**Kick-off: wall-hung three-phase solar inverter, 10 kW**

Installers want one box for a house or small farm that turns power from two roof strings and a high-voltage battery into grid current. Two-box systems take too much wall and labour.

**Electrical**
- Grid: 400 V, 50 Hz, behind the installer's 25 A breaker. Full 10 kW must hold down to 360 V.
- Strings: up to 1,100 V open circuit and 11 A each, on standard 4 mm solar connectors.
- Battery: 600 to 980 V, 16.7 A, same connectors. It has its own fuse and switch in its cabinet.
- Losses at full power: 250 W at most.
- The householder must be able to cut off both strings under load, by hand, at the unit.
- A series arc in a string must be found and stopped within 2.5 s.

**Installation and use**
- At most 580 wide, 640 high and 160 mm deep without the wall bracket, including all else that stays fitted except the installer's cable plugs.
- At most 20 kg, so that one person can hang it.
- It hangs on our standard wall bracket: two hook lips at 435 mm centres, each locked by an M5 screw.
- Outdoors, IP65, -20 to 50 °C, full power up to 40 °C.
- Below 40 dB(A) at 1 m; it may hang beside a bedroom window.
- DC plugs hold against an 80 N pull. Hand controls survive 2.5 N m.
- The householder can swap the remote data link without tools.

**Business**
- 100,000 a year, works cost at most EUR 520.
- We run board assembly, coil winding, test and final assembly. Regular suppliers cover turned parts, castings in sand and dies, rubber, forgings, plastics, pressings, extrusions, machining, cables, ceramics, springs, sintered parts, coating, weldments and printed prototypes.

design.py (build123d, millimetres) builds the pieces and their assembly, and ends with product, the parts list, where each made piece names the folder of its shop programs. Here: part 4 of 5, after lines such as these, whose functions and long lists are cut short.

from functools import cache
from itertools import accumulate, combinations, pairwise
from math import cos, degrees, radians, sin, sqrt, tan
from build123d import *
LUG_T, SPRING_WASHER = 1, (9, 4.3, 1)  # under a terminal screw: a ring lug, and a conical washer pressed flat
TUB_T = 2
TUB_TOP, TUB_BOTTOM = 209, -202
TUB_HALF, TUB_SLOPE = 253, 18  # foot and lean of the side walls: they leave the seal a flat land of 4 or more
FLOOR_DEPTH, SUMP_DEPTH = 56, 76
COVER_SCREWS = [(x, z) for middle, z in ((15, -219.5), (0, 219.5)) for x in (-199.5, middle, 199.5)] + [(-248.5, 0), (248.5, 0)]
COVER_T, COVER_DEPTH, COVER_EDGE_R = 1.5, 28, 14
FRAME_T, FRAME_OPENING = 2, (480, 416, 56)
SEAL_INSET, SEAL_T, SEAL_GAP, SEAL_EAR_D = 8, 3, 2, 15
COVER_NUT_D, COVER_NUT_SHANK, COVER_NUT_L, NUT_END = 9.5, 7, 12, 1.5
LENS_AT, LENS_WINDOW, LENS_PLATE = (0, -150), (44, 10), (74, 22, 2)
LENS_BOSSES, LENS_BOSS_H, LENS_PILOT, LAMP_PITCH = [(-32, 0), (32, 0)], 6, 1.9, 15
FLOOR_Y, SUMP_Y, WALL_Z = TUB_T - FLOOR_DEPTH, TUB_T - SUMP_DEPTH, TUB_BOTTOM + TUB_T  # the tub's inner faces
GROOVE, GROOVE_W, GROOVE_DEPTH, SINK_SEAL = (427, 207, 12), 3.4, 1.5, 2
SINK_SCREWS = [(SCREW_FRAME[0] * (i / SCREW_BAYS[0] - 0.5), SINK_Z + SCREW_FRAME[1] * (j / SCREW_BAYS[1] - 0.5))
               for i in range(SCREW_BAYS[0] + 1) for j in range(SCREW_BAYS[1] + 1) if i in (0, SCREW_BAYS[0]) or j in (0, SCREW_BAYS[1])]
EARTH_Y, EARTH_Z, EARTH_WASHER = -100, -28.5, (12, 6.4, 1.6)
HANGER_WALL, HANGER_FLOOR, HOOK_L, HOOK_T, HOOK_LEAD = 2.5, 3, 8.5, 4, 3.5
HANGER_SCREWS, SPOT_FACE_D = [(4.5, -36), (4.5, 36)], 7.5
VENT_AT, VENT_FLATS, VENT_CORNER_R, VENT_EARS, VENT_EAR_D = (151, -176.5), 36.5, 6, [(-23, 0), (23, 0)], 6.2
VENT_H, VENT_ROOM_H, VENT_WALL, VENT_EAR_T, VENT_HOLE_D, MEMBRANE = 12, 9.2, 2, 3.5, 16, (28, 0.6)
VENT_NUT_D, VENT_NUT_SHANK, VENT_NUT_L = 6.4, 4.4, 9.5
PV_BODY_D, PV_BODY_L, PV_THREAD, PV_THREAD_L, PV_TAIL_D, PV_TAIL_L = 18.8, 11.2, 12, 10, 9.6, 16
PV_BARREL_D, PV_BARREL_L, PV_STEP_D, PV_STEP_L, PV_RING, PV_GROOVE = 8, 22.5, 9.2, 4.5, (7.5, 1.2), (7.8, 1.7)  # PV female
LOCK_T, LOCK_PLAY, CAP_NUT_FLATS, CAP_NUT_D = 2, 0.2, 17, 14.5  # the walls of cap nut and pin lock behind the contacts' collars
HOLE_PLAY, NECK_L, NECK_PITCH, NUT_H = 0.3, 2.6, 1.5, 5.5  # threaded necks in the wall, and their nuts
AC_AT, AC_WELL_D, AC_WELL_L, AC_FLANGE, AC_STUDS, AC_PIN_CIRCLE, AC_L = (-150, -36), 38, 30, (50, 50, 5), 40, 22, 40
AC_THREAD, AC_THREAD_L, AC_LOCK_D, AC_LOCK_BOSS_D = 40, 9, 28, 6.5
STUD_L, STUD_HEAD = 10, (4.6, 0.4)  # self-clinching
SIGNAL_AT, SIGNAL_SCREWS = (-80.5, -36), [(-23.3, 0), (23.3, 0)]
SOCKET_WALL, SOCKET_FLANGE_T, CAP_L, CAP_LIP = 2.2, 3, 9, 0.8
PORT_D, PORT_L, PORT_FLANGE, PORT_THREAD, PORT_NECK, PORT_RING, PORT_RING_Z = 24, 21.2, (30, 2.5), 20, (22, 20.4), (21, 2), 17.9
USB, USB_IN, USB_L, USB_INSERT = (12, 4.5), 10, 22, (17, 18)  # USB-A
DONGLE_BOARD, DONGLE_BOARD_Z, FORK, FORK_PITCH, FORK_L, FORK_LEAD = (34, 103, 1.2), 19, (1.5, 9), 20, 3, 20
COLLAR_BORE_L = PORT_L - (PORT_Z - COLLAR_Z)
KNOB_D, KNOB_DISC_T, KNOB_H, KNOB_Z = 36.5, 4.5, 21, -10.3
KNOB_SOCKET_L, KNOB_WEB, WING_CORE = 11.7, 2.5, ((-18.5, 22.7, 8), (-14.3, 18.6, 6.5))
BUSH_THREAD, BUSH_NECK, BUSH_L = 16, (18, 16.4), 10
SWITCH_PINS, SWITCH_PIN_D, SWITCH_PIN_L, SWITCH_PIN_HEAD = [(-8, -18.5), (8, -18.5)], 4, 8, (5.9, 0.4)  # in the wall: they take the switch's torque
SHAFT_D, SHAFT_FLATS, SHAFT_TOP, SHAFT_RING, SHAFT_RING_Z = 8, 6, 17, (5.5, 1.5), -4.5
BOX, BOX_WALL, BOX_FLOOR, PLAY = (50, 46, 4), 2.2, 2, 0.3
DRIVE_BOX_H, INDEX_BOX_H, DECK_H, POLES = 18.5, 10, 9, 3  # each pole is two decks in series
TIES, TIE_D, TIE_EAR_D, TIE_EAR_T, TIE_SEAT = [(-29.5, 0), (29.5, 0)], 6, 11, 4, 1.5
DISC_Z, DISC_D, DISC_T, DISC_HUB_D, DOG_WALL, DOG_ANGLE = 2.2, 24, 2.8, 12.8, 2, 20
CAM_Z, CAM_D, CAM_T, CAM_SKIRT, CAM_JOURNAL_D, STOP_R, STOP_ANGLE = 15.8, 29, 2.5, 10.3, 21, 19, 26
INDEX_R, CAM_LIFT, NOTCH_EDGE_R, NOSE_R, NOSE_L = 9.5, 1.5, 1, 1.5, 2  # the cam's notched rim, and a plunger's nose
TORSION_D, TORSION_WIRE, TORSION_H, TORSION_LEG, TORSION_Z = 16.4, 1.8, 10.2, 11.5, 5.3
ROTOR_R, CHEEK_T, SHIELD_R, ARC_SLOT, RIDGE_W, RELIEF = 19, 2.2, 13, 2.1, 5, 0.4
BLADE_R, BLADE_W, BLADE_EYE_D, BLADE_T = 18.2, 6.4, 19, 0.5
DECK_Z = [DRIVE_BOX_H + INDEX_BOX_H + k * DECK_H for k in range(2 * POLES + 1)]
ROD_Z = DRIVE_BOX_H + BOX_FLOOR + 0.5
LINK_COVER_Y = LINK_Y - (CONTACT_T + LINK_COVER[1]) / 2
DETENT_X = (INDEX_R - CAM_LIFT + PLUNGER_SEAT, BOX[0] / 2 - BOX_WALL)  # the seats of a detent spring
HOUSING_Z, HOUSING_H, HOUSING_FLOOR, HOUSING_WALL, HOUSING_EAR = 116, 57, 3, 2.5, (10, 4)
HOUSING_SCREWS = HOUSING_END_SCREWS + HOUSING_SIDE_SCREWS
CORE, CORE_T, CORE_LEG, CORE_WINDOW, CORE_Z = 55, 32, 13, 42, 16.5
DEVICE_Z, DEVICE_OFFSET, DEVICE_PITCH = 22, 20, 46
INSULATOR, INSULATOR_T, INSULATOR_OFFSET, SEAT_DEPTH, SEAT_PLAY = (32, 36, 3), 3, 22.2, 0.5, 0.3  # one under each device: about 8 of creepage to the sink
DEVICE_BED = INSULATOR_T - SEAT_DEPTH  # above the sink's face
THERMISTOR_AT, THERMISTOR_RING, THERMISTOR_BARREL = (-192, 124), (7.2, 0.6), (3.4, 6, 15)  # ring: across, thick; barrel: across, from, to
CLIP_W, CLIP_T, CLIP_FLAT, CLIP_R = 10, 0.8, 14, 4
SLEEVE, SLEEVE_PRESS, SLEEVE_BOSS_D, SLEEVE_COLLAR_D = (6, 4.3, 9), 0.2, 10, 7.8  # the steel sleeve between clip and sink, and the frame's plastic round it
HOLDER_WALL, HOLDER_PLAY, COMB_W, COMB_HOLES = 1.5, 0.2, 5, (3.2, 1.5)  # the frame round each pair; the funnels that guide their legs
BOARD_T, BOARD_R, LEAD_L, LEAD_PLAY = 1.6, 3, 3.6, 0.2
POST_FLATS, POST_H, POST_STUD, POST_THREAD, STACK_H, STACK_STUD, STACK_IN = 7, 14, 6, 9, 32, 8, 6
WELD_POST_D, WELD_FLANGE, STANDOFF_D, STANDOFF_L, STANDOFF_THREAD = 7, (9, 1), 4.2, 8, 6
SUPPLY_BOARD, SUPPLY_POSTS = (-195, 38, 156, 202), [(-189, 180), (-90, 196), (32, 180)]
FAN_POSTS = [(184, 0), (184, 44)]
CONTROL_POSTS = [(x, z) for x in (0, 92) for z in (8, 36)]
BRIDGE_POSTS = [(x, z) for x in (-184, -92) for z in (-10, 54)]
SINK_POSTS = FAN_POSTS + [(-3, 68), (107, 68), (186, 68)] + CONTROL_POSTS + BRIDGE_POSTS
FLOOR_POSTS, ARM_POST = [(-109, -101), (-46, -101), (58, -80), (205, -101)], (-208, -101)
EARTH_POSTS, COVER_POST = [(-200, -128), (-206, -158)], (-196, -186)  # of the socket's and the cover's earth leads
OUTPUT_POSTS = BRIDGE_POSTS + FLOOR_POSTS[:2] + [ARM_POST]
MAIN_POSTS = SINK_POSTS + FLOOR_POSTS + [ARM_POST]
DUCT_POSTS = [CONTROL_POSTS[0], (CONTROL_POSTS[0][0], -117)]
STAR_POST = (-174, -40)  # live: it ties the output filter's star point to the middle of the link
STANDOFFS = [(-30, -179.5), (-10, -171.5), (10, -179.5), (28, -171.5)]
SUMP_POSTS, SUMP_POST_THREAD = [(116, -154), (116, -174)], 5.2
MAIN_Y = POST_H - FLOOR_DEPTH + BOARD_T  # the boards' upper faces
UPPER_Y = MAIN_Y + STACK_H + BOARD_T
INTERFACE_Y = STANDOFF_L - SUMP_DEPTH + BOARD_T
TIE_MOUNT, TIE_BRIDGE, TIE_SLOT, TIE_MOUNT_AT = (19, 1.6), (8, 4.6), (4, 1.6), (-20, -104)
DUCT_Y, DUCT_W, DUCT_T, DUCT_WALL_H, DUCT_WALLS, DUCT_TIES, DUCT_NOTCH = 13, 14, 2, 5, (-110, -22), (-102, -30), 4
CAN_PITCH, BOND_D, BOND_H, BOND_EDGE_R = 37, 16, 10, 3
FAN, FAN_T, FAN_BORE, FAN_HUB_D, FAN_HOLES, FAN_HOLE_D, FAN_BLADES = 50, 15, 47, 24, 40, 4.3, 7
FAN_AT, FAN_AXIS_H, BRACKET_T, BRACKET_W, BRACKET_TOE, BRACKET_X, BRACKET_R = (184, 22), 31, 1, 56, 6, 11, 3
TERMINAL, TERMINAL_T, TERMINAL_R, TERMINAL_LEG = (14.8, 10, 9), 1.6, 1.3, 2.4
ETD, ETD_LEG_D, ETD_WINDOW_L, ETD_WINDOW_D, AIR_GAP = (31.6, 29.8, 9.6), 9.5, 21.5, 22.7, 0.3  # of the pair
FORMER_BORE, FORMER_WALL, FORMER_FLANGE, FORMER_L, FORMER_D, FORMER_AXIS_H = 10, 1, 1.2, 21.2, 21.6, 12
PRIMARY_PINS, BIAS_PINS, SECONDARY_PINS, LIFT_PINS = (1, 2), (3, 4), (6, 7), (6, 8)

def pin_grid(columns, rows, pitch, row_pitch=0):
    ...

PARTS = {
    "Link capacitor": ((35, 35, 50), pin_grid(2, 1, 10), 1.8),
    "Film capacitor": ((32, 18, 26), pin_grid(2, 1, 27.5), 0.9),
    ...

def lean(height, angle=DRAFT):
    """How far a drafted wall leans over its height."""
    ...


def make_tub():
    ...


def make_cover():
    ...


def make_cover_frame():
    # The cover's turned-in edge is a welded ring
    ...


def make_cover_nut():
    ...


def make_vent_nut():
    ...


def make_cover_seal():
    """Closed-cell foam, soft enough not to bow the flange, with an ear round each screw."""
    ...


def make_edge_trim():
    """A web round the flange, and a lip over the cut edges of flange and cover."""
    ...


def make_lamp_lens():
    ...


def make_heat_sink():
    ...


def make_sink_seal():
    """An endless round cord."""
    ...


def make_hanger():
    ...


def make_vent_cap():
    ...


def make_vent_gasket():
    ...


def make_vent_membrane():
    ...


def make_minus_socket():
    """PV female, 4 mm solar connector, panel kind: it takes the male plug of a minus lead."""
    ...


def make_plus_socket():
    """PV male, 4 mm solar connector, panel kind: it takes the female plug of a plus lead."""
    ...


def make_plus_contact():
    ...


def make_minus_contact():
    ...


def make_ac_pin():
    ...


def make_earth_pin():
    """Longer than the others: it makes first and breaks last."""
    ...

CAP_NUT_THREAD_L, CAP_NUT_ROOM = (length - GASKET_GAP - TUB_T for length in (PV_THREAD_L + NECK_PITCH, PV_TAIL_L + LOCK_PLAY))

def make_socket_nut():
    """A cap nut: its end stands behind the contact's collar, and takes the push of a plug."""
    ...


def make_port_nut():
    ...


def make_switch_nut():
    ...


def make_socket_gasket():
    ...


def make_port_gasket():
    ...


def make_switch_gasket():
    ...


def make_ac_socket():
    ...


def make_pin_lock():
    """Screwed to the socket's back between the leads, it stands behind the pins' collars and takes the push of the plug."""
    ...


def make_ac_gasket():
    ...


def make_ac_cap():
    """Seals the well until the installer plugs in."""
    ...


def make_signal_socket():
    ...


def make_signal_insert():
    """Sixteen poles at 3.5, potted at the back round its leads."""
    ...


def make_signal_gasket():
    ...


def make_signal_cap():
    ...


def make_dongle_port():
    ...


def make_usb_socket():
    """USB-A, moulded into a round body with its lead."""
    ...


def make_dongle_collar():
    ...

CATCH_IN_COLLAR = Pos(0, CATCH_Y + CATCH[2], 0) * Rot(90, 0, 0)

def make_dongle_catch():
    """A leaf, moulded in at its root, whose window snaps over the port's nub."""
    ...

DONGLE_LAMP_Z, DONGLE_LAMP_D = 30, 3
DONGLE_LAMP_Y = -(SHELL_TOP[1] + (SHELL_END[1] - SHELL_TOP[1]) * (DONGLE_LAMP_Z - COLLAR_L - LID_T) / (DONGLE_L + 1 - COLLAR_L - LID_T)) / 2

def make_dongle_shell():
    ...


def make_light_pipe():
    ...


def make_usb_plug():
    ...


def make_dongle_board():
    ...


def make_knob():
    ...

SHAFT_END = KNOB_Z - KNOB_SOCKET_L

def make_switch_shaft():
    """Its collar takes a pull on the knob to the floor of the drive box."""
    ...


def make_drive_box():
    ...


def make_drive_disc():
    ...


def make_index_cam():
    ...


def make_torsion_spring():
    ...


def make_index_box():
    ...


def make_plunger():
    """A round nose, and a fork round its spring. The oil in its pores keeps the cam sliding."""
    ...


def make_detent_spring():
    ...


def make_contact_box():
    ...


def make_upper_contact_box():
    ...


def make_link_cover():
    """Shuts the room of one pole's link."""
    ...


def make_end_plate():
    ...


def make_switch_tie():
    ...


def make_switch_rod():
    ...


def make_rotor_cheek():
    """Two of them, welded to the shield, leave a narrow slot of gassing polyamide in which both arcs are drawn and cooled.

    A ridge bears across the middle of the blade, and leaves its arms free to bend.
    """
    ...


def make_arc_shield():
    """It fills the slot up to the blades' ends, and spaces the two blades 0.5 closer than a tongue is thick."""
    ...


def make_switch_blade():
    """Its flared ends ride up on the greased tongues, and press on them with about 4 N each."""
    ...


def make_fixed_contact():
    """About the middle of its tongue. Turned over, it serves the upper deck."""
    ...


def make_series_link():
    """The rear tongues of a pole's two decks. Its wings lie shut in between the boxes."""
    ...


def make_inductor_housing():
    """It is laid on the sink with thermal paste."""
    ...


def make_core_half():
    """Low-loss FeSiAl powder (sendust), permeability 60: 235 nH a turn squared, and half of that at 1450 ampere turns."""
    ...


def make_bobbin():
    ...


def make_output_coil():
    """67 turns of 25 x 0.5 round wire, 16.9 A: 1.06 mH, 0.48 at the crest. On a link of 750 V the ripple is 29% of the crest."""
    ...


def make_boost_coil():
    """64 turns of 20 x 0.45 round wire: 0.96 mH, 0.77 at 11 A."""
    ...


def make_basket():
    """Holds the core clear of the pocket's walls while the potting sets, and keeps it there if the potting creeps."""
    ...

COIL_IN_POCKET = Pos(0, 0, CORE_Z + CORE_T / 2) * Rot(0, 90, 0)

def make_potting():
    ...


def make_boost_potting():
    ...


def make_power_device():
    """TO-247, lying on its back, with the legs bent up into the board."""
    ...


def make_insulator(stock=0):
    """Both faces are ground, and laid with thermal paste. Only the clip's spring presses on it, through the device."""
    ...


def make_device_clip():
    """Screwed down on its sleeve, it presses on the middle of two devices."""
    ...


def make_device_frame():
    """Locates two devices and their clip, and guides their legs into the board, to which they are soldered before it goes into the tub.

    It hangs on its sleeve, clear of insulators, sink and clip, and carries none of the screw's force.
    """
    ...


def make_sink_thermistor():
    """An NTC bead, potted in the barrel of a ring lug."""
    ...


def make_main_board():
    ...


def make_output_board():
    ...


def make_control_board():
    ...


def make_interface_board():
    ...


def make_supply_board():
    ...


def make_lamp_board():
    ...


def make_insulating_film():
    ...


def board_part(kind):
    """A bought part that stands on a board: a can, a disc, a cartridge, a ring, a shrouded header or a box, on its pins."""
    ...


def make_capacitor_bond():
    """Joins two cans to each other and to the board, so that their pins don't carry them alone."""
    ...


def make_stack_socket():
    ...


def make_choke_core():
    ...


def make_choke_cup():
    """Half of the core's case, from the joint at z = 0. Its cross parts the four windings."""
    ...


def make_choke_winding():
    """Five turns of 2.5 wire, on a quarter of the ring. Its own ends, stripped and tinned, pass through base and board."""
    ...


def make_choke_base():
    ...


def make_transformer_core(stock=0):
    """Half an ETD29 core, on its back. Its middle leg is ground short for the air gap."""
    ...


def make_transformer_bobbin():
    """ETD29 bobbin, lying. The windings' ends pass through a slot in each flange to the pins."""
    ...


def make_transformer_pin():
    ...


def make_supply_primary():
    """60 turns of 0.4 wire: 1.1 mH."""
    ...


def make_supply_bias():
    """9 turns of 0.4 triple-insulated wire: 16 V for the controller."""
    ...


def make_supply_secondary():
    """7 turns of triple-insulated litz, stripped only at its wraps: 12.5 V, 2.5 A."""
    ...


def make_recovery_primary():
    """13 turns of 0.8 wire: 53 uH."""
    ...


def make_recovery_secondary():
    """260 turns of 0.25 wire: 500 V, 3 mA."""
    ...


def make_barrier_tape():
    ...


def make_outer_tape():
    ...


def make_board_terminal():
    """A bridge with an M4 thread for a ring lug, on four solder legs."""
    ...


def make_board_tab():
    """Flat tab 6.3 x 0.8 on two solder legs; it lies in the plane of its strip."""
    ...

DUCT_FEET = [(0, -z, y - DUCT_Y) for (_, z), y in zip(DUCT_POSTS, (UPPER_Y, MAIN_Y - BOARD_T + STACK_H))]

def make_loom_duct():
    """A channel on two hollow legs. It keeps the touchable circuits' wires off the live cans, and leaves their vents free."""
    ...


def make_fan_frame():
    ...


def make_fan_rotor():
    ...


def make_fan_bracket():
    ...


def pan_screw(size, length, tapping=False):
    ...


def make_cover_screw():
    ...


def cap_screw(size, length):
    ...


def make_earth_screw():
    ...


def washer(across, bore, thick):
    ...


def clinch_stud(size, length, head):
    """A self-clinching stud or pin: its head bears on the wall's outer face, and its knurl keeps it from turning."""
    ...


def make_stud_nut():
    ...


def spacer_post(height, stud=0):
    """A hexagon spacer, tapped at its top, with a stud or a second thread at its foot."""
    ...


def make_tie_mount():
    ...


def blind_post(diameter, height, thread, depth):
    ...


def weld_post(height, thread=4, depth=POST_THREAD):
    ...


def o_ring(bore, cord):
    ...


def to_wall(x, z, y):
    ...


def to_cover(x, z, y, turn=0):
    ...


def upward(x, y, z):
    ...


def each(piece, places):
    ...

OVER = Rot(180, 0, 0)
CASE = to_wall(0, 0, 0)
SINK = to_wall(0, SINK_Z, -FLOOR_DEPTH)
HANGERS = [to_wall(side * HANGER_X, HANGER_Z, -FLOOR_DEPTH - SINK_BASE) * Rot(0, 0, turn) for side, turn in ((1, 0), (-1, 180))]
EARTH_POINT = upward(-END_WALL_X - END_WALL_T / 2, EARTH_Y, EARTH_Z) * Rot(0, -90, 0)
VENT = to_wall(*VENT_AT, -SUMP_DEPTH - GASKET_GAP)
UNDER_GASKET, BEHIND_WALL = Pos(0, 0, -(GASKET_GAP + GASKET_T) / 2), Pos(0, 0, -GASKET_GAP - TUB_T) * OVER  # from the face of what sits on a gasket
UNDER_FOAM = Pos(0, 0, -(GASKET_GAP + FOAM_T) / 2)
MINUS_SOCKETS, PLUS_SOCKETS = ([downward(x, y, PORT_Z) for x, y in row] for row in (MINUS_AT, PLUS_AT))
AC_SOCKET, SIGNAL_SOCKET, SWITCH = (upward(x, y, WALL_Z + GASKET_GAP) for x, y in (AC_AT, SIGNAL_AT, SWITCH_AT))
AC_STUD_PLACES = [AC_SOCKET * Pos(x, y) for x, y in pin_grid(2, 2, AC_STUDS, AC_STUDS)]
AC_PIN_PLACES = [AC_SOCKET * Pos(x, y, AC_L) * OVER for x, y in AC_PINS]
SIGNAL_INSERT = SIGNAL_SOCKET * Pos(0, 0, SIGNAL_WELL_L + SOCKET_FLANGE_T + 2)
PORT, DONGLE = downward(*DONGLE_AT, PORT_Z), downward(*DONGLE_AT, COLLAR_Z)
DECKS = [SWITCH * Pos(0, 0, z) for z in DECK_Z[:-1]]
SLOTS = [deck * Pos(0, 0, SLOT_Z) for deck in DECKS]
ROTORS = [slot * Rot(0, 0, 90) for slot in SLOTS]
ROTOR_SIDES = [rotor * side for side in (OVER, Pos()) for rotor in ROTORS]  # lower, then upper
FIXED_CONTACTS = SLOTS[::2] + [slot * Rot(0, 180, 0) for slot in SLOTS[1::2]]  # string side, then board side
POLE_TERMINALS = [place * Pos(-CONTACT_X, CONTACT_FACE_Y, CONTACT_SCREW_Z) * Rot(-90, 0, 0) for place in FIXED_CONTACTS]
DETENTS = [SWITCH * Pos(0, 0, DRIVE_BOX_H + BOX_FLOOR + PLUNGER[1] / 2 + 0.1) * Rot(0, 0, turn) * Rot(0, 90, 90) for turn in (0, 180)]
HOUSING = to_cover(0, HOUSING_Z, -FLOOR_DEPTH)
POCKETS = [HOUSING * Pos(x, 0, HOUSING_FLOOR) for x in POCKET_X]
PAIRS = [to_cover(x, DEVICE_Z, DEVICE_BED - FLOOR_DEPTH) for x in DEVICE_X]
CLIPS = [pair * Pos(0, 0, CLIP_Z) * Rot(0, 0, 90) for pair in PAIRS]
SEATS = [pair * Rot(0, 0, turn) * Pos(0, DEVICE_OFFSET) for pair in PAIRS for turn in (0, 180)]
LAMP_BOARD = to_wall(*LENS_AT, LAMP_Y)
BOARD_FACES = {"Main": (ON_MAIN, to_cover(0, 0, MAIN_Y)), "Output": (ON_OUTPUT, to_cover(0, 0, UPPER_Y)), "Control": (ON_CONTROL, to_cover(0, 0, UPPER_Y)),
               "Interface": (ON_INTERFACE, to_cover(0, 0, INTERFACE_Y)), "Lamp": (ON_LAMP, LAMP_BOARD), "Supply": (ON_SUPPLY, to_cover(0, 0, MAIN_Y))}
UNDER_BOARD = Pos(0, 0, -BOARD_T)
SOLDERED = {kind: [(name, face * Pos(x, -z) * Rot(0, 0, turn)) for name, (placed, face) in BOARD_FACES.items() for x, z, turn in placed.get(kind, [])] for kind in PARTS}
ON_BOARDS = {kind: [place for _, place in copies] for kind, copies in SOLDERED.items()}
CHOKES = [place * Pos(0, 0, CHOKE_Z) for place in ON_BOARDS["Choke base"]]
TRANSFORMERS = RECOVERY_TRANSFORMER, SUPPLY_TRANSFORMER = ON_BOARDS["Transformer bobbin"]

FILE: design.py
FAN_BRACKET = to_cover(*FAN_AT, MAIN_Y)
FAN_PLACE = FAN_BRACKET * Pos(BRACKET_X, 0, FAN_AXIS_H) * Rot(0, 90, 0)
STACK_POSTS = OUTPUT_POSTS + CONTROL_POSTS
SCREWED_POSTS = [post for post in MAIN_POSTS if post not in STACK_POSTS]
DUCT = to_cover(DUCT_POSTS[0][0], 0, DUCT_Y)
WELD_POSTS = FLOOR_POSTS + SUPPLY_POSTS + DUCT_POSTS[1:]
STACK_SCREWS = [post for post in STACK_POSTS if post not in DUCT_POSTS]
THERMISTOR = to_cover(*THERMISTOR_AT, -FLOOR_DEPTH)
WALL_MOUNT = upward(TUB_HALF - TUB_T / cos(radians(TUB_SLOPE)) + lean(TIE_MOUNT_AT[0], TUB_SLOPE), *TIE_MOUNT_AT) * Rot(0, 0, -TUB_SLOPE) * Rot(0, -90, 0)
TIE_MOUNTS = [WALL_MOUNT, to_cover(BRIDGE_POSTS[-1][0], DEVICE_Z, MAIN_Y) * Rot(0, 0, 90)]
FLOOR_POST_H, ARM_POST_H, SUMP_POST_H = MAIN_Y - BOARD_T - FLOOR_Y, MAIN_Y - BOARD_T - SUMP_Y, INTERFACE_Y - BOARD_T - SUMP_Y
EARTH_FEET = [to_cover(*post, SUMP_Y) for post in EARTH_POSTS] + [to_wall(*COVER_POST, COVER_DEPTH - COVER_T)]
INNER_EARTHS = [foot * Pos(0, 0, FLOOR_POST_H) for foot in EARTH_FEET]
BOARD_TERMINALS = [place * Pos(0, 0, TERMINAL[2]) for place in ON_BOARDS["Board terminal"]]

STAR_LANDS = [to_wall(*STAR_POST, MAIN_Y - BOARD_T), to_cover(*STAR_POST, UPPER_Y)]
ON_LUG, ON_WASHER = Pos(0, 0, LUG_T), Pos(0, 0, SPRING_WASHER[2])
CANS = dict(enumerate((place.position for place in ON_BOARDS["Link capacitor"]), 1))
BONDS = {(a, b): Location(Plane((CANS[a] + CANS[b]) / 2, x_dir=CANS[b] - CANS[a], z_dir=(0, 1, 0)))
         for a, b in combinations(CANS, 2) if (CANS[b] - CANS[a]).length < CAN_PITCH + 1}

if __name__ == "__main__":
    m4_screw, small_screw, short_screw = pan_screw(4, 8), pan_screw(2.2, 9.5, True), pan_screw(2.2, 6.5, True)
    spring_washer = washer(*SPRING_WASHER)
    assembly = Compound(children=[
        CASE * make_tub(),  # Tub-1
        CASE * make_cover(),  # Cover-1
        to_wall(0, 0, TUB_T + SEAL_GAP + FRAME_T) * make_cover_frame(),  # Cover frame-1
        *each(make_cover_nut(), [to_cover(x, z, TUB_T) for x, z in COVER_SCREWS]),  # Cover nut
        to_wall(0, 0, TUB_T + SEAL_GAP) * make_cover_seal(),  # Cover seal-1
        CASE * make_edge_trim(),  # Edge trim-1
        *each(make_cover_screw(), [to_wall(x, z, 0) for x, z in COVER_SCREWS]),  # Cover screw
        to_wall(*LENS_AT, COVER_DEPTH - COVER_T) * make_lamp_lens(),  # Lamp lens-1
        LAMP_BOARD * UNDER_BOARD * make_lamp_board(),  # Lamp board-1
        *each(short_screw, [LAMP_BOARD * Pos(*boss) for boss in LENS_BOSSES]),  # Lamp screw
        SINK * make_heat_sink(),  # Heat sink-1
        SINK * Pos(0, 0, GROOVE_DEPTH - SINK_SEAL) * make_sink_seal(),  # Sink seal-1
        *each(m4_screw, [to_cover(x, z, FLOOR_Y) for x, z in SINK_SCREWS]),  # Sink screw
        *each(make_hanger(), HANGERS),  # Hanger
        *each(cap_screw(4, 12), [hanger * Pos(x, y, HANGER_FLOOR) for hanger in HANGERS for x, y in HANGER_SCREWS]),  # Hanger screw
        EARTH_POINT * washer(*EARTH_WASHER),  # Earth washer-1
        EARTH_POINT * Pos(0, 0, EARTH_WASHER[2]) * make_earth_screw(),  # Earth screw-1
        VENT * make_vent_cap(),  # Vent cap-1
        VENT * UNDER_FOAM * make_vent_gasket(),  # Vent gasket-1
        VENT * Pos(0, 0, VENT_ROOM_H) * make_vent_membrane(),  # Vent membrane-1
        *each(make_vent_nut(), [VENT * Pos(*ear) * OVER for ear in VENT_EARS]),  # Vent nut
        *each(cap_screw(3, 10), [VENT * Pos(*ear, VENT_EAR_T) for ear in VENT_EARS]),  # Vent screw
        *each(weld_post(FLOOR_POST_H), [to_cover(x, z, FLOOR_Y) for x, z in WELD_POSTS]),  # Weld post
        *each(weld_post(SUMP_POST_H, 3, SUMP_POST_THREAD), [to_cover(x, z, SUMP_Y) for x, z in SUMP_POSTS]),  # Short weld post
        to_cover(*ARM_POST, SUMP_Y) * weld_post(ARM_POST_H),  # Long weld post-1
        *each(weld_post(FLOOR_POST_H), EARTH_FEET),  # Earth post
        *each(spring_washer, [place * ON_LUG for place in INNER_EARTHS]),  # Earth post washer
        *each(m4_screw, [place * ON_LUG * ON_WASHER for place in INNER_EARTHS]),  # Earth post screw
        *each(blind_post(STANDOFF_D, STANDOFF_L, 3, STANDOFF_THREAD), [to_cover(x, z, -SUMP_DEPTH) for x, z in STANDOFFS]),  # Standoff
        *each(make_minus_socket(), MINUS_SOCKETS),  # Minus socket
        *each(make_plus_socket(), PLUS_SOCKETS),  # Plus socket
        *each(make_minus_contact(), [socket * Pos(0, 0, -PV_TAIL_L) for socket in MINUS_SOCKETS]),  # Minus contact
        *each(make_plus_contact(), [socket * Pos(0, 0, -PV_TAIL_L) for socket in PLUS_SOCKETS]),  # Plus contact
        *each(o_ring(*PV_RING), [socket * Pos(0, 0, PV_BODY_L + PV_STEP_L / 2) for socket in MINUS_SOCKETS]),  # Socket O-ring
        *each(make_socket_gasket(), [socket * UNDER_GASKET for socket in MINUS_SOCKETS + PLUS_SOCKETS]),  # Socket gasket
        *each(make_socket_nut(), [socket * BEHIND_WALL for socket in MINUS_SOCKETS + PLUS_SOCKETS]),  # Socket nut
        AC_SOCKET * make_ac_socket(),  # AC socket-1
        *each(make_ac_pin(), AC_PIN_PLACES[:4]),  # AC pin
        AC_PIN_PLACES[4] * make_earth_pin(),  # Earth pin-1
        AC_SOCKET * Pos(0, 0, AC_L) * make_pin_lock(),  # Pin lock-1
        AC_SOCKET * Pos(0, 0, AC_L + LOCK_T) * pan_screw(2.9, 9.5, True),  # Pin lock screw-1
        AC_SOCKET * UNDER_FOAM * make_ac_gasket(),  # AC gasket-1
        *each(clinch_stud(3, STUD_L, STUD_HEAD), [place * BEHIND_WALL * OVER for place in AC_STUD_PLACES]),  # Stud
        *each(make_stud_nut(), [place * Pos(0, 0, SOCKET_FLANGE_T) for place in AC_STUD_PLACES]),  # Stud nut
        upward(*AC_AT, TUB_BOTTOM) * make_ac_cap(),  # AC cap-1
        SIGNAL_SOCKET * make_signal_socket(),  # Signal socket-1
        SIGNAL_INSERT * make_signal_insert(),  # Signal insert-1
        SIGNAL_SOCKET * UNDER_FOAM * make_signal_gasket(),  # Signal gasket-1
        *each(small_screw, [SIGNAL_SOCKET * Pos(*screw) * BEHIND_WALL for screw in SIGNAL_SCREWS]),  # Signal screw
        upward(*SIGNAL_AT, TUB_BOTTOM) * make_signal_cap(),  # Signal cap-1
        PORT * make_dongle_port(),  # Dongle port-1
        PORT * Pos(0, 0, PORT_L) * make_usb_socket(),  # USB socket-1
        PORT * Pos(0, 0, PORT_RING_Z) * o_ring(*PORT_RING),  # Port O-ring-1
        PORT * UNDER_GASKET * make_port_gasket(),  # Port gasket-1
        PORT * BEHIND_WALL * make_port_nut(),  # Port nut-1
        DONGLE * make_dongle_collar(),  # Dongle collar-1
        DONGLE * CATCH_IN_COLLAR * make_dongle_catch(),  # Dongle catch-1
        DONGLE * make_dongle_shell(),  # Dongle shell-1
        DONGLE * Pos(0, USB[1] / 2 + DONGLE_BOARD[2], DONGLE_BOARD_Z) * Rot(90, 0, 0) * make_dongle_board(),  # Dongle board-1
        DONGLE * Pos(0, 0, COLLAR_BORE_L - USB_IN) * make_usb_plug(),  # USB plug-1
        DONGLE * Pos(0, DONGLE_LAMP_Y, DONGLE_LAMP_Z) * Rot(-90, 0, 0) * make_light_pipe(),  # Light pipe-1
        SWITCH * Pos(0, 0, KNOB_Z) * OVER * make_knob(),  # Knob-1
        SWITCH * Pos(0, 0, SHAFT_END - KNOB_WEB) * OVER * pan_screw(3, 8),  # Knob screw-1
        SWITCH * make_switch_shaft(),  # Switch shaft-1
        SWITCH * Pos(0, 0, SHAFT_RING_Z) * o_ring(*SHAFT_RING),  # Shaft O-ring-1
        SWITCH * make_drive_box(),  # Drive box-1
        *each(clinch_stud(SWITCH_PIN_D, SWITCH_PIN_L, SWITCH_PIN_HEAD), [SWITCH * Pos(*pin) * BEHIND_WALL * OVER for pin in SWITCH_PINS]),  # Switch pin
        SWITCH * UNDER_GASKET * make_switch_gasket(),  # Switch gasket-1
        SWITCH * BEHIND_WALL * make_switch_nut(),  # Switch nut-1
        SWITCH * Pos(0, 0, DISC_Z) * make_drive_disc(),  # Drive disc-1
        SWITCH * Pos(0, 0, TORSION_Z) * make_torsion_spring(),  # Torsion spring-1
        SWITCH * Pos(0, 0, CAM_Z) * make_index_cam(),  # Index cam-1
        SWITCH * Pos(0, 0, DRIVE_BOX_H) * make_index_box(),  # Index box-1
        *each(make_plunger(), [detent * Pos(0, 0, INDEX_R - CAM_LIFT) for detent in DETENTS]),  # Plunger
        *each(make_detent_spring(), [detent * Pos(0, 0, DETENT_X[0]) for detent in DETENTS]),  # Detent spring
        SWITCH * Pos(0, 0, ROD_Z) * make_switch_rod(),  # Switch rod-1
        *each(make_contact_box(), DECKS[::2]),  # Contact box
        *each(make_upper_contact_box(), DECKS[1::2]),  # Upper contact box
        *each(make_arc_shield(), ROTORS),  # Arc shield
        *each(make_switch_blade(), [side * Pos(0, 0, ARC_SLOT / 2 - BLADE_T) for side in ROTOR_SIDES]),  # Switch blade
        *each(make_rotor_cheek(), [side * Pos(0, 0, ARC_SLOT / 2) for side in ROTOR_SIDES]),  # Rotor cheek
        *each(make_series_link(), SLOTS[::2]),  # Series link
        *each(make_link_cover(), [deck * Pos(0, LINK_COVER_Y, BOX_FLOOR) for deck in DECKS[::2]]),  # Link cover
        *each(make_fixed_contact(), FIXED_CONTACTS),  # Fixed contact
        *each(spring_washer, [place * ON_LUG for place in POLE_TERMINALS]),  # Pole washer
        *each(pan_screw(4, 6), [place * ON_LUG * ON_WASHER for place in POLE_TERMINALS]),  # Pole screw
        SWITCH * Pos(0, 0, DECK_Z[-1]) * make_end_plate(),  # End plate-1
        *each(make_switch_tie(), [SWITCH * Pos(*tie, DRIVE_BOX_H - TIE_SEAT) for tie in TIES]),  # Switch tie
        *each(pan_screw(2.9, 13, True), [SWITCH * Pos(*tie) * end for end in (Pos(0, 0, DRIVE_BOX_H - TIE_EAR_T) * OVER, Pos(0, 0, DECK_Z[-1] + BOX_FLOOR)) for tie in TIES]),  # Tie screw
        HOUSING * make_inductor_housing(),  # Inductor housing-1
        *each(pan_screw(4, 10), [HOUSING * Pos(x, y, HOUSING_EAR[1]) for x, y in HOUSING_SCREWS]),  # Housing screw
        *each(make_basket(), POCKETS),  # Basket
        *each(make_core_half(), [place * Pos(0, 0, CORE_Z) * Rot(0, 0, turn) for turn in (0, 180) for place in POCKETS]),  # Core half
        *each(make_bobbin(), [place * COIL_IN_POCKET for place in POCKETS]),  # Bobbin
        *each(make_output_coil(), [place * COIL_IN_POCKET for place in POCKETS[:3]]),  # Output coil
        *each(make_boost_coil(), [place * COIL_IN_POCKET for place in POCKETS[3:]]),  # Boost coil
        *each(make_potting(), POCKETS[:3]),  # Potting
        *each(make_boost_potting(), POCKETS[3:]),  # Boost potting
        *each(make_insulator(), [seat * Pos(0, INSULATOR_OFFSET - DEVICE_OFFSET, -INSULATOR_T) for seat in SEATS]),  # Insulator
        *each(make_power_device(), SEATS[:12]),  # Bridge transistor
        *each(make_power_device(), SEATS[12::2]),  # Boost transistor
        *each(make_power_device(), SEATS[13::2]),  # Boost diode
        *each(make_device_frame(), [pair * Pos(0, 0, HOLDER_PLAY) for pair in PAIRS]),  # Device frame
        *each(washer(*SLEEVE), [pair * Pos(0, 0, -DEVICE_BED) for pair in PAIRS]),  # Clip sleeve
        *each(make_device_clip(), CLIPS),  # Device clip
        *each(pan_screw(4, 16), [place * Pos(0, 0, CLIP_T) for place in CLIPS]),  # Clip screw
        to_cover(0, 0, FLOOR_Y) * make_insulating_film(),  # Insulating film-1
        THERMISTOR * make_sink_thermistor(),  # Sink thermistor-1
        THERMISTOR * Pos(0, 0, THERMISTOR_RING[1]) * pan_screw(4, 6),  # Thermistor screw-1
        *each(make_tie_mount(), TIE_MOUNTS),  # Tie mount
        *each(spacer_post(POST_H, POST_STUD), [to_cover(x, z, -FLOOR_DEPTH) for x, z in SINK_POSTS]),  # Board post
        BOARD_FACES["Main"][1] * UNDER_BOARD * make_main_board(),  # Main board-1
        *each(m4_screw, [to_cover(*post, MAIN_Y + BRACKET_T * (post in FAN_POSTS)) for post in SCREWED_POSTS]),  # Board screw
        *each(spacer_post(STACK_H, STACK_STUD), [to_cover(x, z, MAIN_Y) for x, z in STACK_POSTS] + [to_cover(*DUCT_POSTS[1], MAIN_Y - BOARD_T)]),  # Stack post
        *each(m4_screw, [to_cover(x, z, UPPER_Y) for x, z in STACK_SCREWS]),  # Stack screw
        DUCT * make_loom_duct(),  # Loom duct-1
        *each(m4_screw, [DUCT * Pos(x, y, foot + DUCT_T) for x, y, foot in DUCT_FEET]),  # Duct screw
        to_cover(*STAR_POST, MAIN_Y) * spacer_post(STACK_H),  # Star post-1
        *each(spring_washer, STAR_LANDS),  # Star washer
        *each(m4_screw, [place * ON_WASHER for place in STAR_LANDS]),  # Star screw
        BOARD_FACES["Output"][1] * UNDER_BOARD * make_output_board(),  # Output board-1
        BOARD_FACES["Control"][1] * UNDER_BOARD * make_control_board(),  # Control board-1
        BOARD_FACES["Interface"][1] * UNDER_BOARD * make_interface_board(),  # Interface board-1
        *each(pan_screw(3, 6), [to_cover(x, z, INTERFACE_Y) for x, z in STANDOFFS + SUMP_POSTS]),  # Interface screw
        BOARD_FACES["Supply"][1] * UNDER_BOARD * make_supply_board(),  # Supply board-1
        *each(m4_screw, [to_cover(x, z, MAIN_Y) for x, z in SUPPLY_POSTS]),  # Supply screw
        *each(board_part("Link capacitor"), ON_BOARDS["Link capacitor"]),  # Link capacitor
        *each(make_capacitor_bond(), BONDS.values()),  # Capacitor bond
        *each(board_part("Film capacitor"), ON_BOARDS["Film capacitor"]),  # Film capacitor
        *each(board_part("Bridge capacitor"), ON_BOARDS["Bridge capacitor"]),  # Bridge capacitor
        *each(board_part("Boost capacitor"), ON_BOARDS["Boost capacitor"]),  # Boost capacitor
        *each(board_part("Filter capacitor"), ON_BOARDS["Filter capacitor"]),  # Filter capacitor
        *each(board_part("X capacitor"), ON_BOARDS["X capacitor"]),  # X capacitor
        *each(board_part("Y capacitor"), ON_BOARDS["Y capacitor"]),  # Y capacitor
        *each(board_part("Current sensor"), ON_BOARDS["Current sensor"]),  # Current sensor
        *each(board_part("Residual sensor"), ON_BOARDS["Residual sensor"]),  # Residual sensor
        *each(board_part("Grid relay"), ON_BOARDS["Grid relay"]),  # Grid relay
        *each(board_part("Supply capacitor"), ON_BOARDS["Supply capacitor"]),  # Supply capacitor
        *each(board_part("Night supply"), ON_BOARDS["Night supply"]),  # Night supply
        *each(board_part("Link fuse"), ON_BOARDS["Link fuse"]),  # Link fuse
        *each(board_part("Drain resistor"), ON_BOARDS["Drain resistor"]),  # Drain resistor
        *each(board_part("Arc sensor"), ON_BOARDS["Arc sensor"]),  # Arc sensor
        *each(board_part("Power header"), ON_BOARDS["Power header"]),  # Power header
        *each(board_part("DC varistor"), ON_BOARDS["DC varistor"]),  # DC varistor
        *each(board_part("AC varistor"), ON_BOARDS["AC varistor"]),  # AC varistor
        *each(board_part("Gas tube"), ON_BOARDS["Gas tube"]),  # Gas tube
        *each(board_part("Stack header"), ON_BOARDS["Stack header"]),  # Stack header
        *each(make_stack_socket(), [place * Pos(0, 0, STACK_H) * OVER for place in ON_BOARDS["Stack header"]]),  # Stack socket
        *each(board_part("Ribbon header"), ON_BOARDS["Ribbon header"]),  # Ribbon header
        *each(board_part("Sensor header"), ON_BOARDS["Sensor header"]),  # Sensor header
        *each(board_part("Fan header"), ON_BOARDS["Fan header"]),  # Fan header
        *each(board_part("Small header"), ON_BOARDS["Small header"]),  # Small header
        *each(board_part("Link header"), ON_BOARDS["Link header"]),  # Link header
        *each(board_part("Signal header"), ON_BOARDS["Signal header"]),  # Signal header
        *each(make_choke_base(), ON_BOARDS["Choke base"]),  # Choke base
        *each(make_choke_core(), CHOKES),  # Choke core
        *each(make_choke_cup(), [choke * side for choke in CHOKES for side in (Pos(), OVER)]),  # Choke cup
        *each(make_choke_winding(), [choke * Rot(0, 0, 90 * k) for choke in CHOKES for k in range(4)]),  # Choke winding
        *each(make_transformer_bobbin(), TRANSFORMERS),  # Transformer bobbin
        *each(make_transformer_pin(), [place * Pos(*pin) for place in TRANSFORMERS for pin in PARTS["Transformer bobbin"][1]]),  # Transformer pin
        *each(make_transformer_core(), [place * Rot(0, 0, turn) * Pos(-ETD[0] / 2, 0, FORMER_AXIS_H) * Rot(0, 90, 0) for place in TRANSFORMERS for turn in (0, 180)]),  # Transformer core
        RECOVERY_TRANSFORMER * make_recovery_primary(),  # Recovery primary-1
        RECOVERY_TRANSFORMER * make_recovery_secondary(),  # Recovery secondary-1
        SUPPLY_TRANSFORMER * make_supply_primary(),  # Supply primary-1
        SUPPLY_TRANSFORMER * make_supply_bias(),  # Supply bias-1
        SUPPLY_TRANSFORMER * make_supply_secondary(),  # Supply secondary-1
        *each(make_barrier_tape(), TRANSFORMERS),  # Barrier tape
        *each(make_outer_tape(), TRANSFORMERS),  # Outer tape
        *each(make_board_terminal(), ON_BOARDS["Board terminal"]),  # Board terminal
        *each(spring_washer, [place * ON_LUG for place in BOARD_TERMINALS]),  # Terminal washer
        *each(pan_screw(4, 6), [place * ON_LUG * ON_WASHER for place in BOARD_TERMINALS]),  # Terminal screw
        *each(make_board_tab(), [place * Rot(90, 0, 0) for place in ON_BOARDS["Board tab"]]),  # Board tab
        FAN_BRACKET * make_fan_bracket(),  # Fan bracket-1
        FAN_PLACE * make_fan_frame(),  # Fan frame-1
        FAN_PLACE * make_fan_rotor(),  # Fan rotor-1
        *each(pan_screw(5, 16, True), [FAN_PLACE * Pos(x, y, -BRACKET_T) * OVER for x, y in pin_grid(2, 2, FAN_HOLES, FAN_HOLES)]),  # Fan screw
    ])

    RIGHT, LEFT, FRONT, REAR, ABOVE, BELOW = [1, 0, 0], [-1, 0, 0], [0, 1, 0], [0, -1, 0], [0, 0, 1], [0, 0, -1]
    SHEET, EPDM, LIVE_PLASTIC = "aluminium 5052-H32", "rubber EPDM", "PA6-GF30 V0"
    BLACK, SWITCH_GREY = "#2e2e2e plastic", "#b9bcbe plastic"

    def copies(name, last, first=1):
        return [f"{name}-{k}" for k in range(first, last + 1)]

    def made(material, finish, *names, **more):
        return {name: {"folder": name.lower().replace(" ", "_"), "material": material, "finish": finish, **more} for name in names}

    def bought(name, what, finish, grams=None, **more):
        return {name: {"bought": what, "finish": finish, **({"grams": grams} if grams else {}), **more}}

    def thread(male, size, start, end, pitch=0.7):
        return {"male": male, "d": size, "pitch": pitch, "from": [0, 0, start], "to": [0, 0, end]}

    def put(names, side=None, travel=30, **more):
        return {"put": [names] if isinstance(names, str) else names, **({"from": side, "travel": travel} if side else {}), **more}

    def soldered_on(board_name):
        return [f"{kind}-{k}" for kind, places in SOLDERED.items() for k, (name, _) in enumerate(places, 1) if name == board_name and kind not in ("Choke base", "Transformer bobbin")]

    coils, pottings = copies("Output coil", 3) + copies("Boost coil", 2), copies("Potting", 3) + copies("Boost potting", 2)
    devices = copies("Bridge transistor", 12) + [f"Boost {kind}-{k}" for k in (1, 2) for kind in ("transistor", "diode")]
    weld_posts = copies("Weld post", len(WELD_POSTS)) + copies("Short weld post", len(SUMP_POSTS)) + ["Long weld post-1"] + copies("Earth post", len(EARTH_POSTS))
    # The transformer of each board: its windings from the inside out, with their pins
    windings = {"Main": {"Recovery primary": PRIMARY_PINS, "Recovery secondary": LIFT_PINS},
                "Supply": {"Supply primary": PRIMARY_PINS, "Supply bias": BIAS_PINS, "Supply secondary": SECONDARY_PINS}}

    def layers(k, board_name):
        *inner, outer = (f"{name}-1" for name in windings[board_name])
        return [f"Transformer bobbin-{k}", *inner, f"Barrier tape-{k}", outer, f"Outer tape-{k}"]

    pieces = {
        **made(SHEET, "#b4bac1 paint", "Tub"),
        **made(SHEET, "white paint", "Cover", "Cover frame"),
        **made("aluminium 6063-T6", "aluminium", "Heat sink"),
        **made("aluminium A380", "aluminium", "Hanger", "Inductor housing"),
        **made("foam", "black rubber", "Cover seal", "Vent gasket", "AC gasket", "Signal gasket"),

        **made(EPDM, "black rubber", "Edge trim", "Sink seal", "Socket gasket", "Port gasket", "Switch gasket", "AC cap", "Signal cap"),
        **made("PC", "clear", "Lamp lens", "Light pipe"),
        **made("PC V0", BLACK, "Vent cap", "Dongle collar", "Dongle shell"),
        **made("PA6 V0", BLACK, "Minus socket", "Plus socket", threads=[thread(True, PV_THREAD, 0, -PV_THREAD_L, NECK_PITCH)]),
        **made(LIVE_PLASTIC, BLACK, "Socket nut", threads=[thread(False, PV_THREAD, 0, CAP_NUT_THREAD_L, NECK_PITCH)]),
        **made("PA6 V0", BLACK, "AC socket", threads=[thread(False, AC_THREAD, 0, AC_THREAD_L, NECK_PITCH)]),
        **made(LIVE_PLASTIC, BLACK, "Signal socket", "Knob", "Drive disc", "Index cam", "Rotor cheek", "Arc shield", "Pin lock", "Loom duct"),
        **made(LIVE_PLASTIC, "#70757b plastic", "Dongle port", threads=[thread(True, PORT_THREAD, -NECK_L, -PV_THREAD_L, NECK_PITCH)]),
        **made(LIVE_PLASTIC, BLACK, "Port nut", threads=[thread(False, PORT_THREAD, 0, NUT_H, NECK_PITCH)]),
        **made(LIVE_PLASTIC, BLACK, "Drive box", threads=[thread(True, BUSH_THREAD, -NECK_L, -BUSH_L, NECK_PITCH)]),
        **made(LIVE_PLASTIC, BLACK, "Switch nut", threads=[thread(False, BUSH_THREAD, 0, NUT_H, NECK_PITCH)]),
        **made(LIVE_PLASTIC, SWITCH_GREY, "Index box", "End plate"),
        **made(LIVE_PLASTIC, SWITCH_GREY, "Contact box", "Upper contact box", set=True),
        **made("sintered steel", "steel", "Plunger"),
        **made("PA6", "white plastic", "Switch tie"),
        **made("pultruded GRP", "#d8d2a8 plastic", "Switch rod", "Link cover"),
        **made("brass C260", "silver", "Minus contact", "Plus contact", "AC pin", "Earth pin"),
        **made("brass C360", "nickel", "Switch shaft"),
        **made("brass C260", "tin", "Board terminal", "Board tab"),
        **made("copper ETP", "silver", "Fixed contact", "Series link"),
        **made("phosphor bronze", "tin", "Transformer pin"),
        **made("beryllium copper", "silver", "Switch blade", flexible=True),
        **made("stainless spring steel 301", "stainless steel", "Dongle catch", "Device clip", flexible=True),
        **made("spring steel", "blackened steel", "Torsion spring", "Detent spring"),
        **made("PBT-GF30 V0", "#e6e0cf plastic", "Basket", "Bobbin", "Choke base", "Choke cup", "Transformer bobbin", "Device frame"),
        **made("powder core iron", "#3c3f44 paint", "Core half"),
        **made("ceramic ferrite MnZn", "#34363a ceramic", "Choke core", "Transformer core"),
        **made("copper winding", "copper", "Output coil", "Boost coil", "Choke winding", *windings["Main"], *windings["Supply"]),
        **made("insulation winding", "#d9c23a plastic", "Barrier tape", "Outer tape"),
        **made("cast polyurethane", "#55585c plastic", "Potting", "Boost potting"),
        **made("cast polyurethane", "white plastic", "Capacitor bond"),
        **made("ceramic Al2O3", "white ceramic", "Insulator"),
        **made("polyester film", "#e9e6d8 plastic", "Insulating film"),
        **made("FR4", "green", "Main board", "Output board", "Control board", "Interface board", "Lamp board", "Dongle board", "Supply board"),
        **made("galvanised steel DX51D", "zinc steel", "Fan bracket"),
        **{name: {"bought": what, "finish": "stainless steel"} for what, names in {
            "ISO7380 M4x10": ["Cover screw"], "ISO4762 M4x12": ["Hanger screw"], "ISO4017 M6x12": ["Earth screw"], "ISO7089 M6": ["Earth washer"],
            "ISO7045 M4x8": ["Sink screw", "Board screw", "Stack screw", "Star screw", "Earth post screw", "Supply screw", "Duct screw"],
            "ISO7045 M4x6": ["Pole screw", "Terminal screw", "Thermistor screw"],
            "ISO7045 M4x10": ["Housing screw"], "ISO7045 M4x16": ["Clip screw"], "ISO7045 M3x6": ["Interface screw"], "ISO7045 M3x8": ["Knob screw"],
            "TAPPING 2.2x6.5": ["Lamp screw"], "TAPPING 2.9x9.5": ["Pin lock screw"], "TAPPING 2.9x13": ["Tie screw"], "TAPPING 5x16": ["Fan screw"],
            "ISO4032 M3": ["Stud nut"]}.items() for name in names},
        **bought("Stud", "self-clinching stud M3x10, headed", "stainless steel", 0.6, material="stainless steel 304", threads=[thread(True, 3, TUB_T, STUD_L, 0.5)]),
        **bought("Switch pin", "self-clinching pilot pin 4x8, headed", "stainless steel", 0.9, material="stainless steel 304"),
        **bought("Clip sleeve", "knurled spacer sleeve (compression limiter) for M4, 6 x 4.3 x 9", "stainless steel", 1, material="stainless steel 304"),
        **bought("Vent screw", "ISO4762 M3x10", "blackened steel", material="stainless steel 304"),
        **bought("Signal screw", "TAPPING 2.2x9.5", "blackened steel", material="stainless steel 304"),
        **{f"{place} washer": {"bought": "conical washer DIN 6796 M4", "finish": "stainless steel", "grams": 0.4} for place in ("Terminal", "Pole", "Star", "Earth post")},
        **bought("Socket O-ring", "ORING 7.5x1.2", "black rubber"),
        **bought("Port O-ring", "ORING 21x2", "black rubber"),
        **bought("Shaft O-ring", "ORING 5.5x1.5", "black rubber"),
        **bought("Cover nut", "closed-end self-clinching nut M4, long shank", "stainless steel", 4, threads=[thread(False, 4, 0, COVER_NUT_L - NUT_END)]),
        **bought("Vent nut", "closed-end self-clinching nut M3, long shank", "stainless steel", 1.6, threads=[thread(False, 3, 0, VENT_NUT_L - NUT_END, 0.5)]),
        **bought("Standoff", "blind self-clinching standoff M3x8", "blackened steel", 0.5, material="stainless steel 304",
                 threads=[thread(False, 3, STANDOFF_L, STANDOFF_L - STANDOFF_THREAD, 0.5)]),
        **{name: {"bought": f"weld stud ISO 13918 IT, tapped M4, {height:.0f} long", "material": "aluminium 5052-H32", "finish": "aluminium",
                  "threads": [thread(False, 4, height, height - POST_THREAD)]}
           for name, height in (("Weld post", FLOOR_POST_H), ("Earth post", FLOOR_POST_H), ("Long weld post", ARM_POST_H))},
        **bought("Short weld post", f"weld stud ISO 13918 IT, tapped M3, {SUMP_POST_H:.0f} long", "aluminium", material=SHEET,
                 threads=[thread(False, 3, SUMP_POST_H, SUMP_POST_H - SUMP_POST_THREAD, 0.5)]),
        **bought("Board post", "hexagon spacer M4x14, male and female", "brass", 4.7, threads=[thread(True, 4, 0, -POST_STUD), thread(False, 4, POST_H, POST_H - POST_THREAD)]),
        **bought("Stack post", "hexagon spacer M4x32, male and female", "brass", 10.9, threads=[thread(True, 4, 0, -STACK_STUD), thread(False, 4, STACK_H, STACK_H - POST_THREAD)]),
        **bought("Star post", "hexagon spacer M4x32, female at both ends", "brass", 9.6, threads=[thread(False, 4, 0, POST_THREAD), thread(False, 4, STACK_H, STACK_H - POST_THREAD)]),
        **bought("Sink thermistor", "NTC thermistor 10 kOhm in a ring lug M4, with leads", "tin", 0.6),
        **bought("Tie mount", "self-adhesive cable tie mount 19 x 19", "white plastic", 0.8),
        **bought("Vent membrane", "self-adhesive vent membrane 28", "#1c1c1c plastic", 0.2),
        **bought("Signal insert", "16-pole pin header 3.5, potted, with leads", "#3f8a4f plastic", 7),
        **bought("USB socket", "USB-A panel socket, moulded, with leads", BLACK, 6),
        **bought("USB plug", "USB-A board plug", "nickel", 2.5),
        **bought("Bridge transistor", "IGBT with diode 1200 V 40 A, TO-247, loss 7.5 W", BLACK, 6),
        **bought("Boost transistor", "IGBT with diode 1200 V 25 A, TO-247, loss 9 W", BLACK, 6),
        **bought("Boost diode", "SiC diode 1200 V 20 A, TO-247, loss 6 W", BLACK, 6),
        **bought("Link capacitor", "snap-in electrolytic capacitor 390 uF 600 V, 35 x 50", "#23262e plastic", 68),
        **bought("Film capacitor", "DC film capacitor 5 uF 1100 V", "#3f86c2 plastic", 18),
        **bought("Bridge capacitor", "DC film capacitor 2.2 uF 700 V", "#3f86c2 plastic", 7),
        **bought("Boost capacitor", "DC film capacitor 0.47 uF 1250 V", "#3f86c2 plastic", 7),
        **bought("Filter capacitor", "AC film capacitor 6.8 uF 350 V", "#9fa4a8 plastic", 23),
        **bought("X capacitor", "X2 capacitor 1 uF 310 V", "#e0b92a plastic", 7),
        **bought("Y capacitor", "Y1 capacitor 4.7 nF 1500 V", "#3f86c2 plastic", 1.2),
        **bought("Current sensor", "Hall current sensor 25 A, 5 V", "#2a56a8 plastic", 10),
        **bought("Residual sensor", "residual current sensor, type B, four conductors 20 A, 5 V", "#2a56a8 plastic", 40),
        **bought("Grid relay", "solar relay 32 A 277 V, gap 1.8, coil 12 V 1.4 W", BLACK, 22),
        **bought("Supply capacitor", "DC film capacitor 0.22 uF 1250 V", "#3f86c2 plastic", 5),
        **bought("Night supply", "potted AC-DC converter module 10 W, 85 to 305 V in, 12 V 0.85 A out", BLACK, 40),
        **bought("Link fuse", "gPV fuse 10x38 with solder pins, 2 A 1100 V", "white ceramic", 9),
        **bought("Drain resistor", "power resistor in ceramic case, 33 kOhm 5 W 350 V", "white ceramic", 5),
        **bought("Arc sensor", "current sensor 1 : 200 with test winding, eye 9.5, 10 to 200 kHz", BLACK, 14),
        **bought("Power header", "JST VH 2 header", "white plastic", 0.7),
        **bought("DC varistor", "varistor disc 20 with thermal disconnector, 670 V DC", "#e0a82a plastic", 10),
        **bought("AC varistor", "varistor disc 20 with thermal disconnector, 320 V AC", "#e0a82a plastic", 8),
        **bought("Gas tube", "gas discharge tube 1500 V 10 kA", "white ceramic", 2),
        **bought("Stack header", "board stacking header 2 x 13, pitch 2.54", BLACK, 7),
        **bought("Stack socket", "socket strip 2 x 13, pitch 2.54", BLACK, 2),
        **bought("Ribbon header", "IDC 2x10 box header", BLACK, 2.5),
        **bought("Sensor header", "JST XH 2 header", "white plastic", 0.2),
        **bought("Fan header", "JST XH 3 header", "white plastic", 0.3),
        **bought("Small header", "JST XH 4 header", "white plastic", 0.4),
        **bought("Link header", "JST XH 8 header", "white plastic", 0.8),
        **bought("Signal header", "JST PHD 2x8 header", "white plastic", 0.7),
        **bought("Fan frame", "brushless fan motor 50 x 15, 12 V 1.5 W", BLACK, 20),
        **bought("Fan rotor", "brushless fan motor 50 x 15, 12 V 1.5 W", BLACK, 10),
    }

    joins = [
        # Stud welds on tub and cover, a laser seam round the cover's frame, an ultrasonic seam round the dongle; its melted ridge isn't drawn
        *[[name, "Tub-1", "weld"] for name in weld_posts],
        ["Earth post-3", "Cover-1", "weld"], ["Cover frame-1", "Cover-1", "weld"], ["Dongle shell-1", "Dongle collar-1", "weld"],
        *[[name, "Tub-1", "press"] for name in copies("Standoff", 4) + copies("Stud", 4) + copies("Switch pin", 2) + copies("Vent nut", 2)],
        *[[name, "Cover frame-1", "press"] for name in copies("Cover nut", 8)],
        ["Lamp lens-1", "Cover-1", "glue"], ["Vent membrane-1", "Vent cap-1", "glue"], ["Insulating film-1", "Tub-1", "glue"],
        ["Cover seal-1", "Cover frame-1", "glue"], ["Edge trim-1", "Tub-1", "glue"], ["Tie mount-1", "Tub-1", "glue"], ["Tie mount-2", "Main board-1", "glue"],
        *[[f"{pole} contact-{k}", f"{pole} socket-{k}", "press"] for pole in ("Minus", "Plus") for k in (1, 2, 3)],
        *[[name, "AC socket-1", "press"] for name in copies("AC pin", 4) + ["Earth pin-1", "AC cap-1"]],
        ["Signal insert-1", "Signal socket-1", "glue"], ["Signal cap-1", "Signal socket-1", "press"], ["USB socket-1", "Dongle port-1", "glue"],
        ["Dongle collar-1", "Dongle catch-1", "overmould"], ["USB plug-1", "Dongle board-1", "solder"], ["Light pipe-1", "Dongle shell-1", "glue"],
        ["Knob screw-1", "Switch shaft-1", "glue"],  # thread locker
        *[[name, f"Fixed contact-{k}", "stake"] for k, name in enumerate(copies("Contact box", POLES) + copies("Upper contact box", POLES), 1)],
        # Each rotor is welded ultrasonically on a square mandrel, and floats on the rod with 0.25 of end play each way; its melted ridges aren't drawn
        *[[f"Rotor cheek-{k + side}", f"Arc shield-{k}", "weld"] for k in range(1, len(DECKS) + 1) for side in (0, len(DECKS))],
        *[join for k, name in enumerate(coils, 1) for join in (
            [name, f"Bobbin-{k}", "glue"], [f"Core half-{k}", f"Core half-{k + len(coils)}", "glue"], [f"Core half-{k}", f"Basket-{k}", "glue"],
            [f"Basket-{k}", "Inductor housing-1", "snap"],
            *([pottings[k - 1], held, "glue"] for held in ("Inductor housing-1", f"Basket-{k}", f"Bobbin-{k}")))],
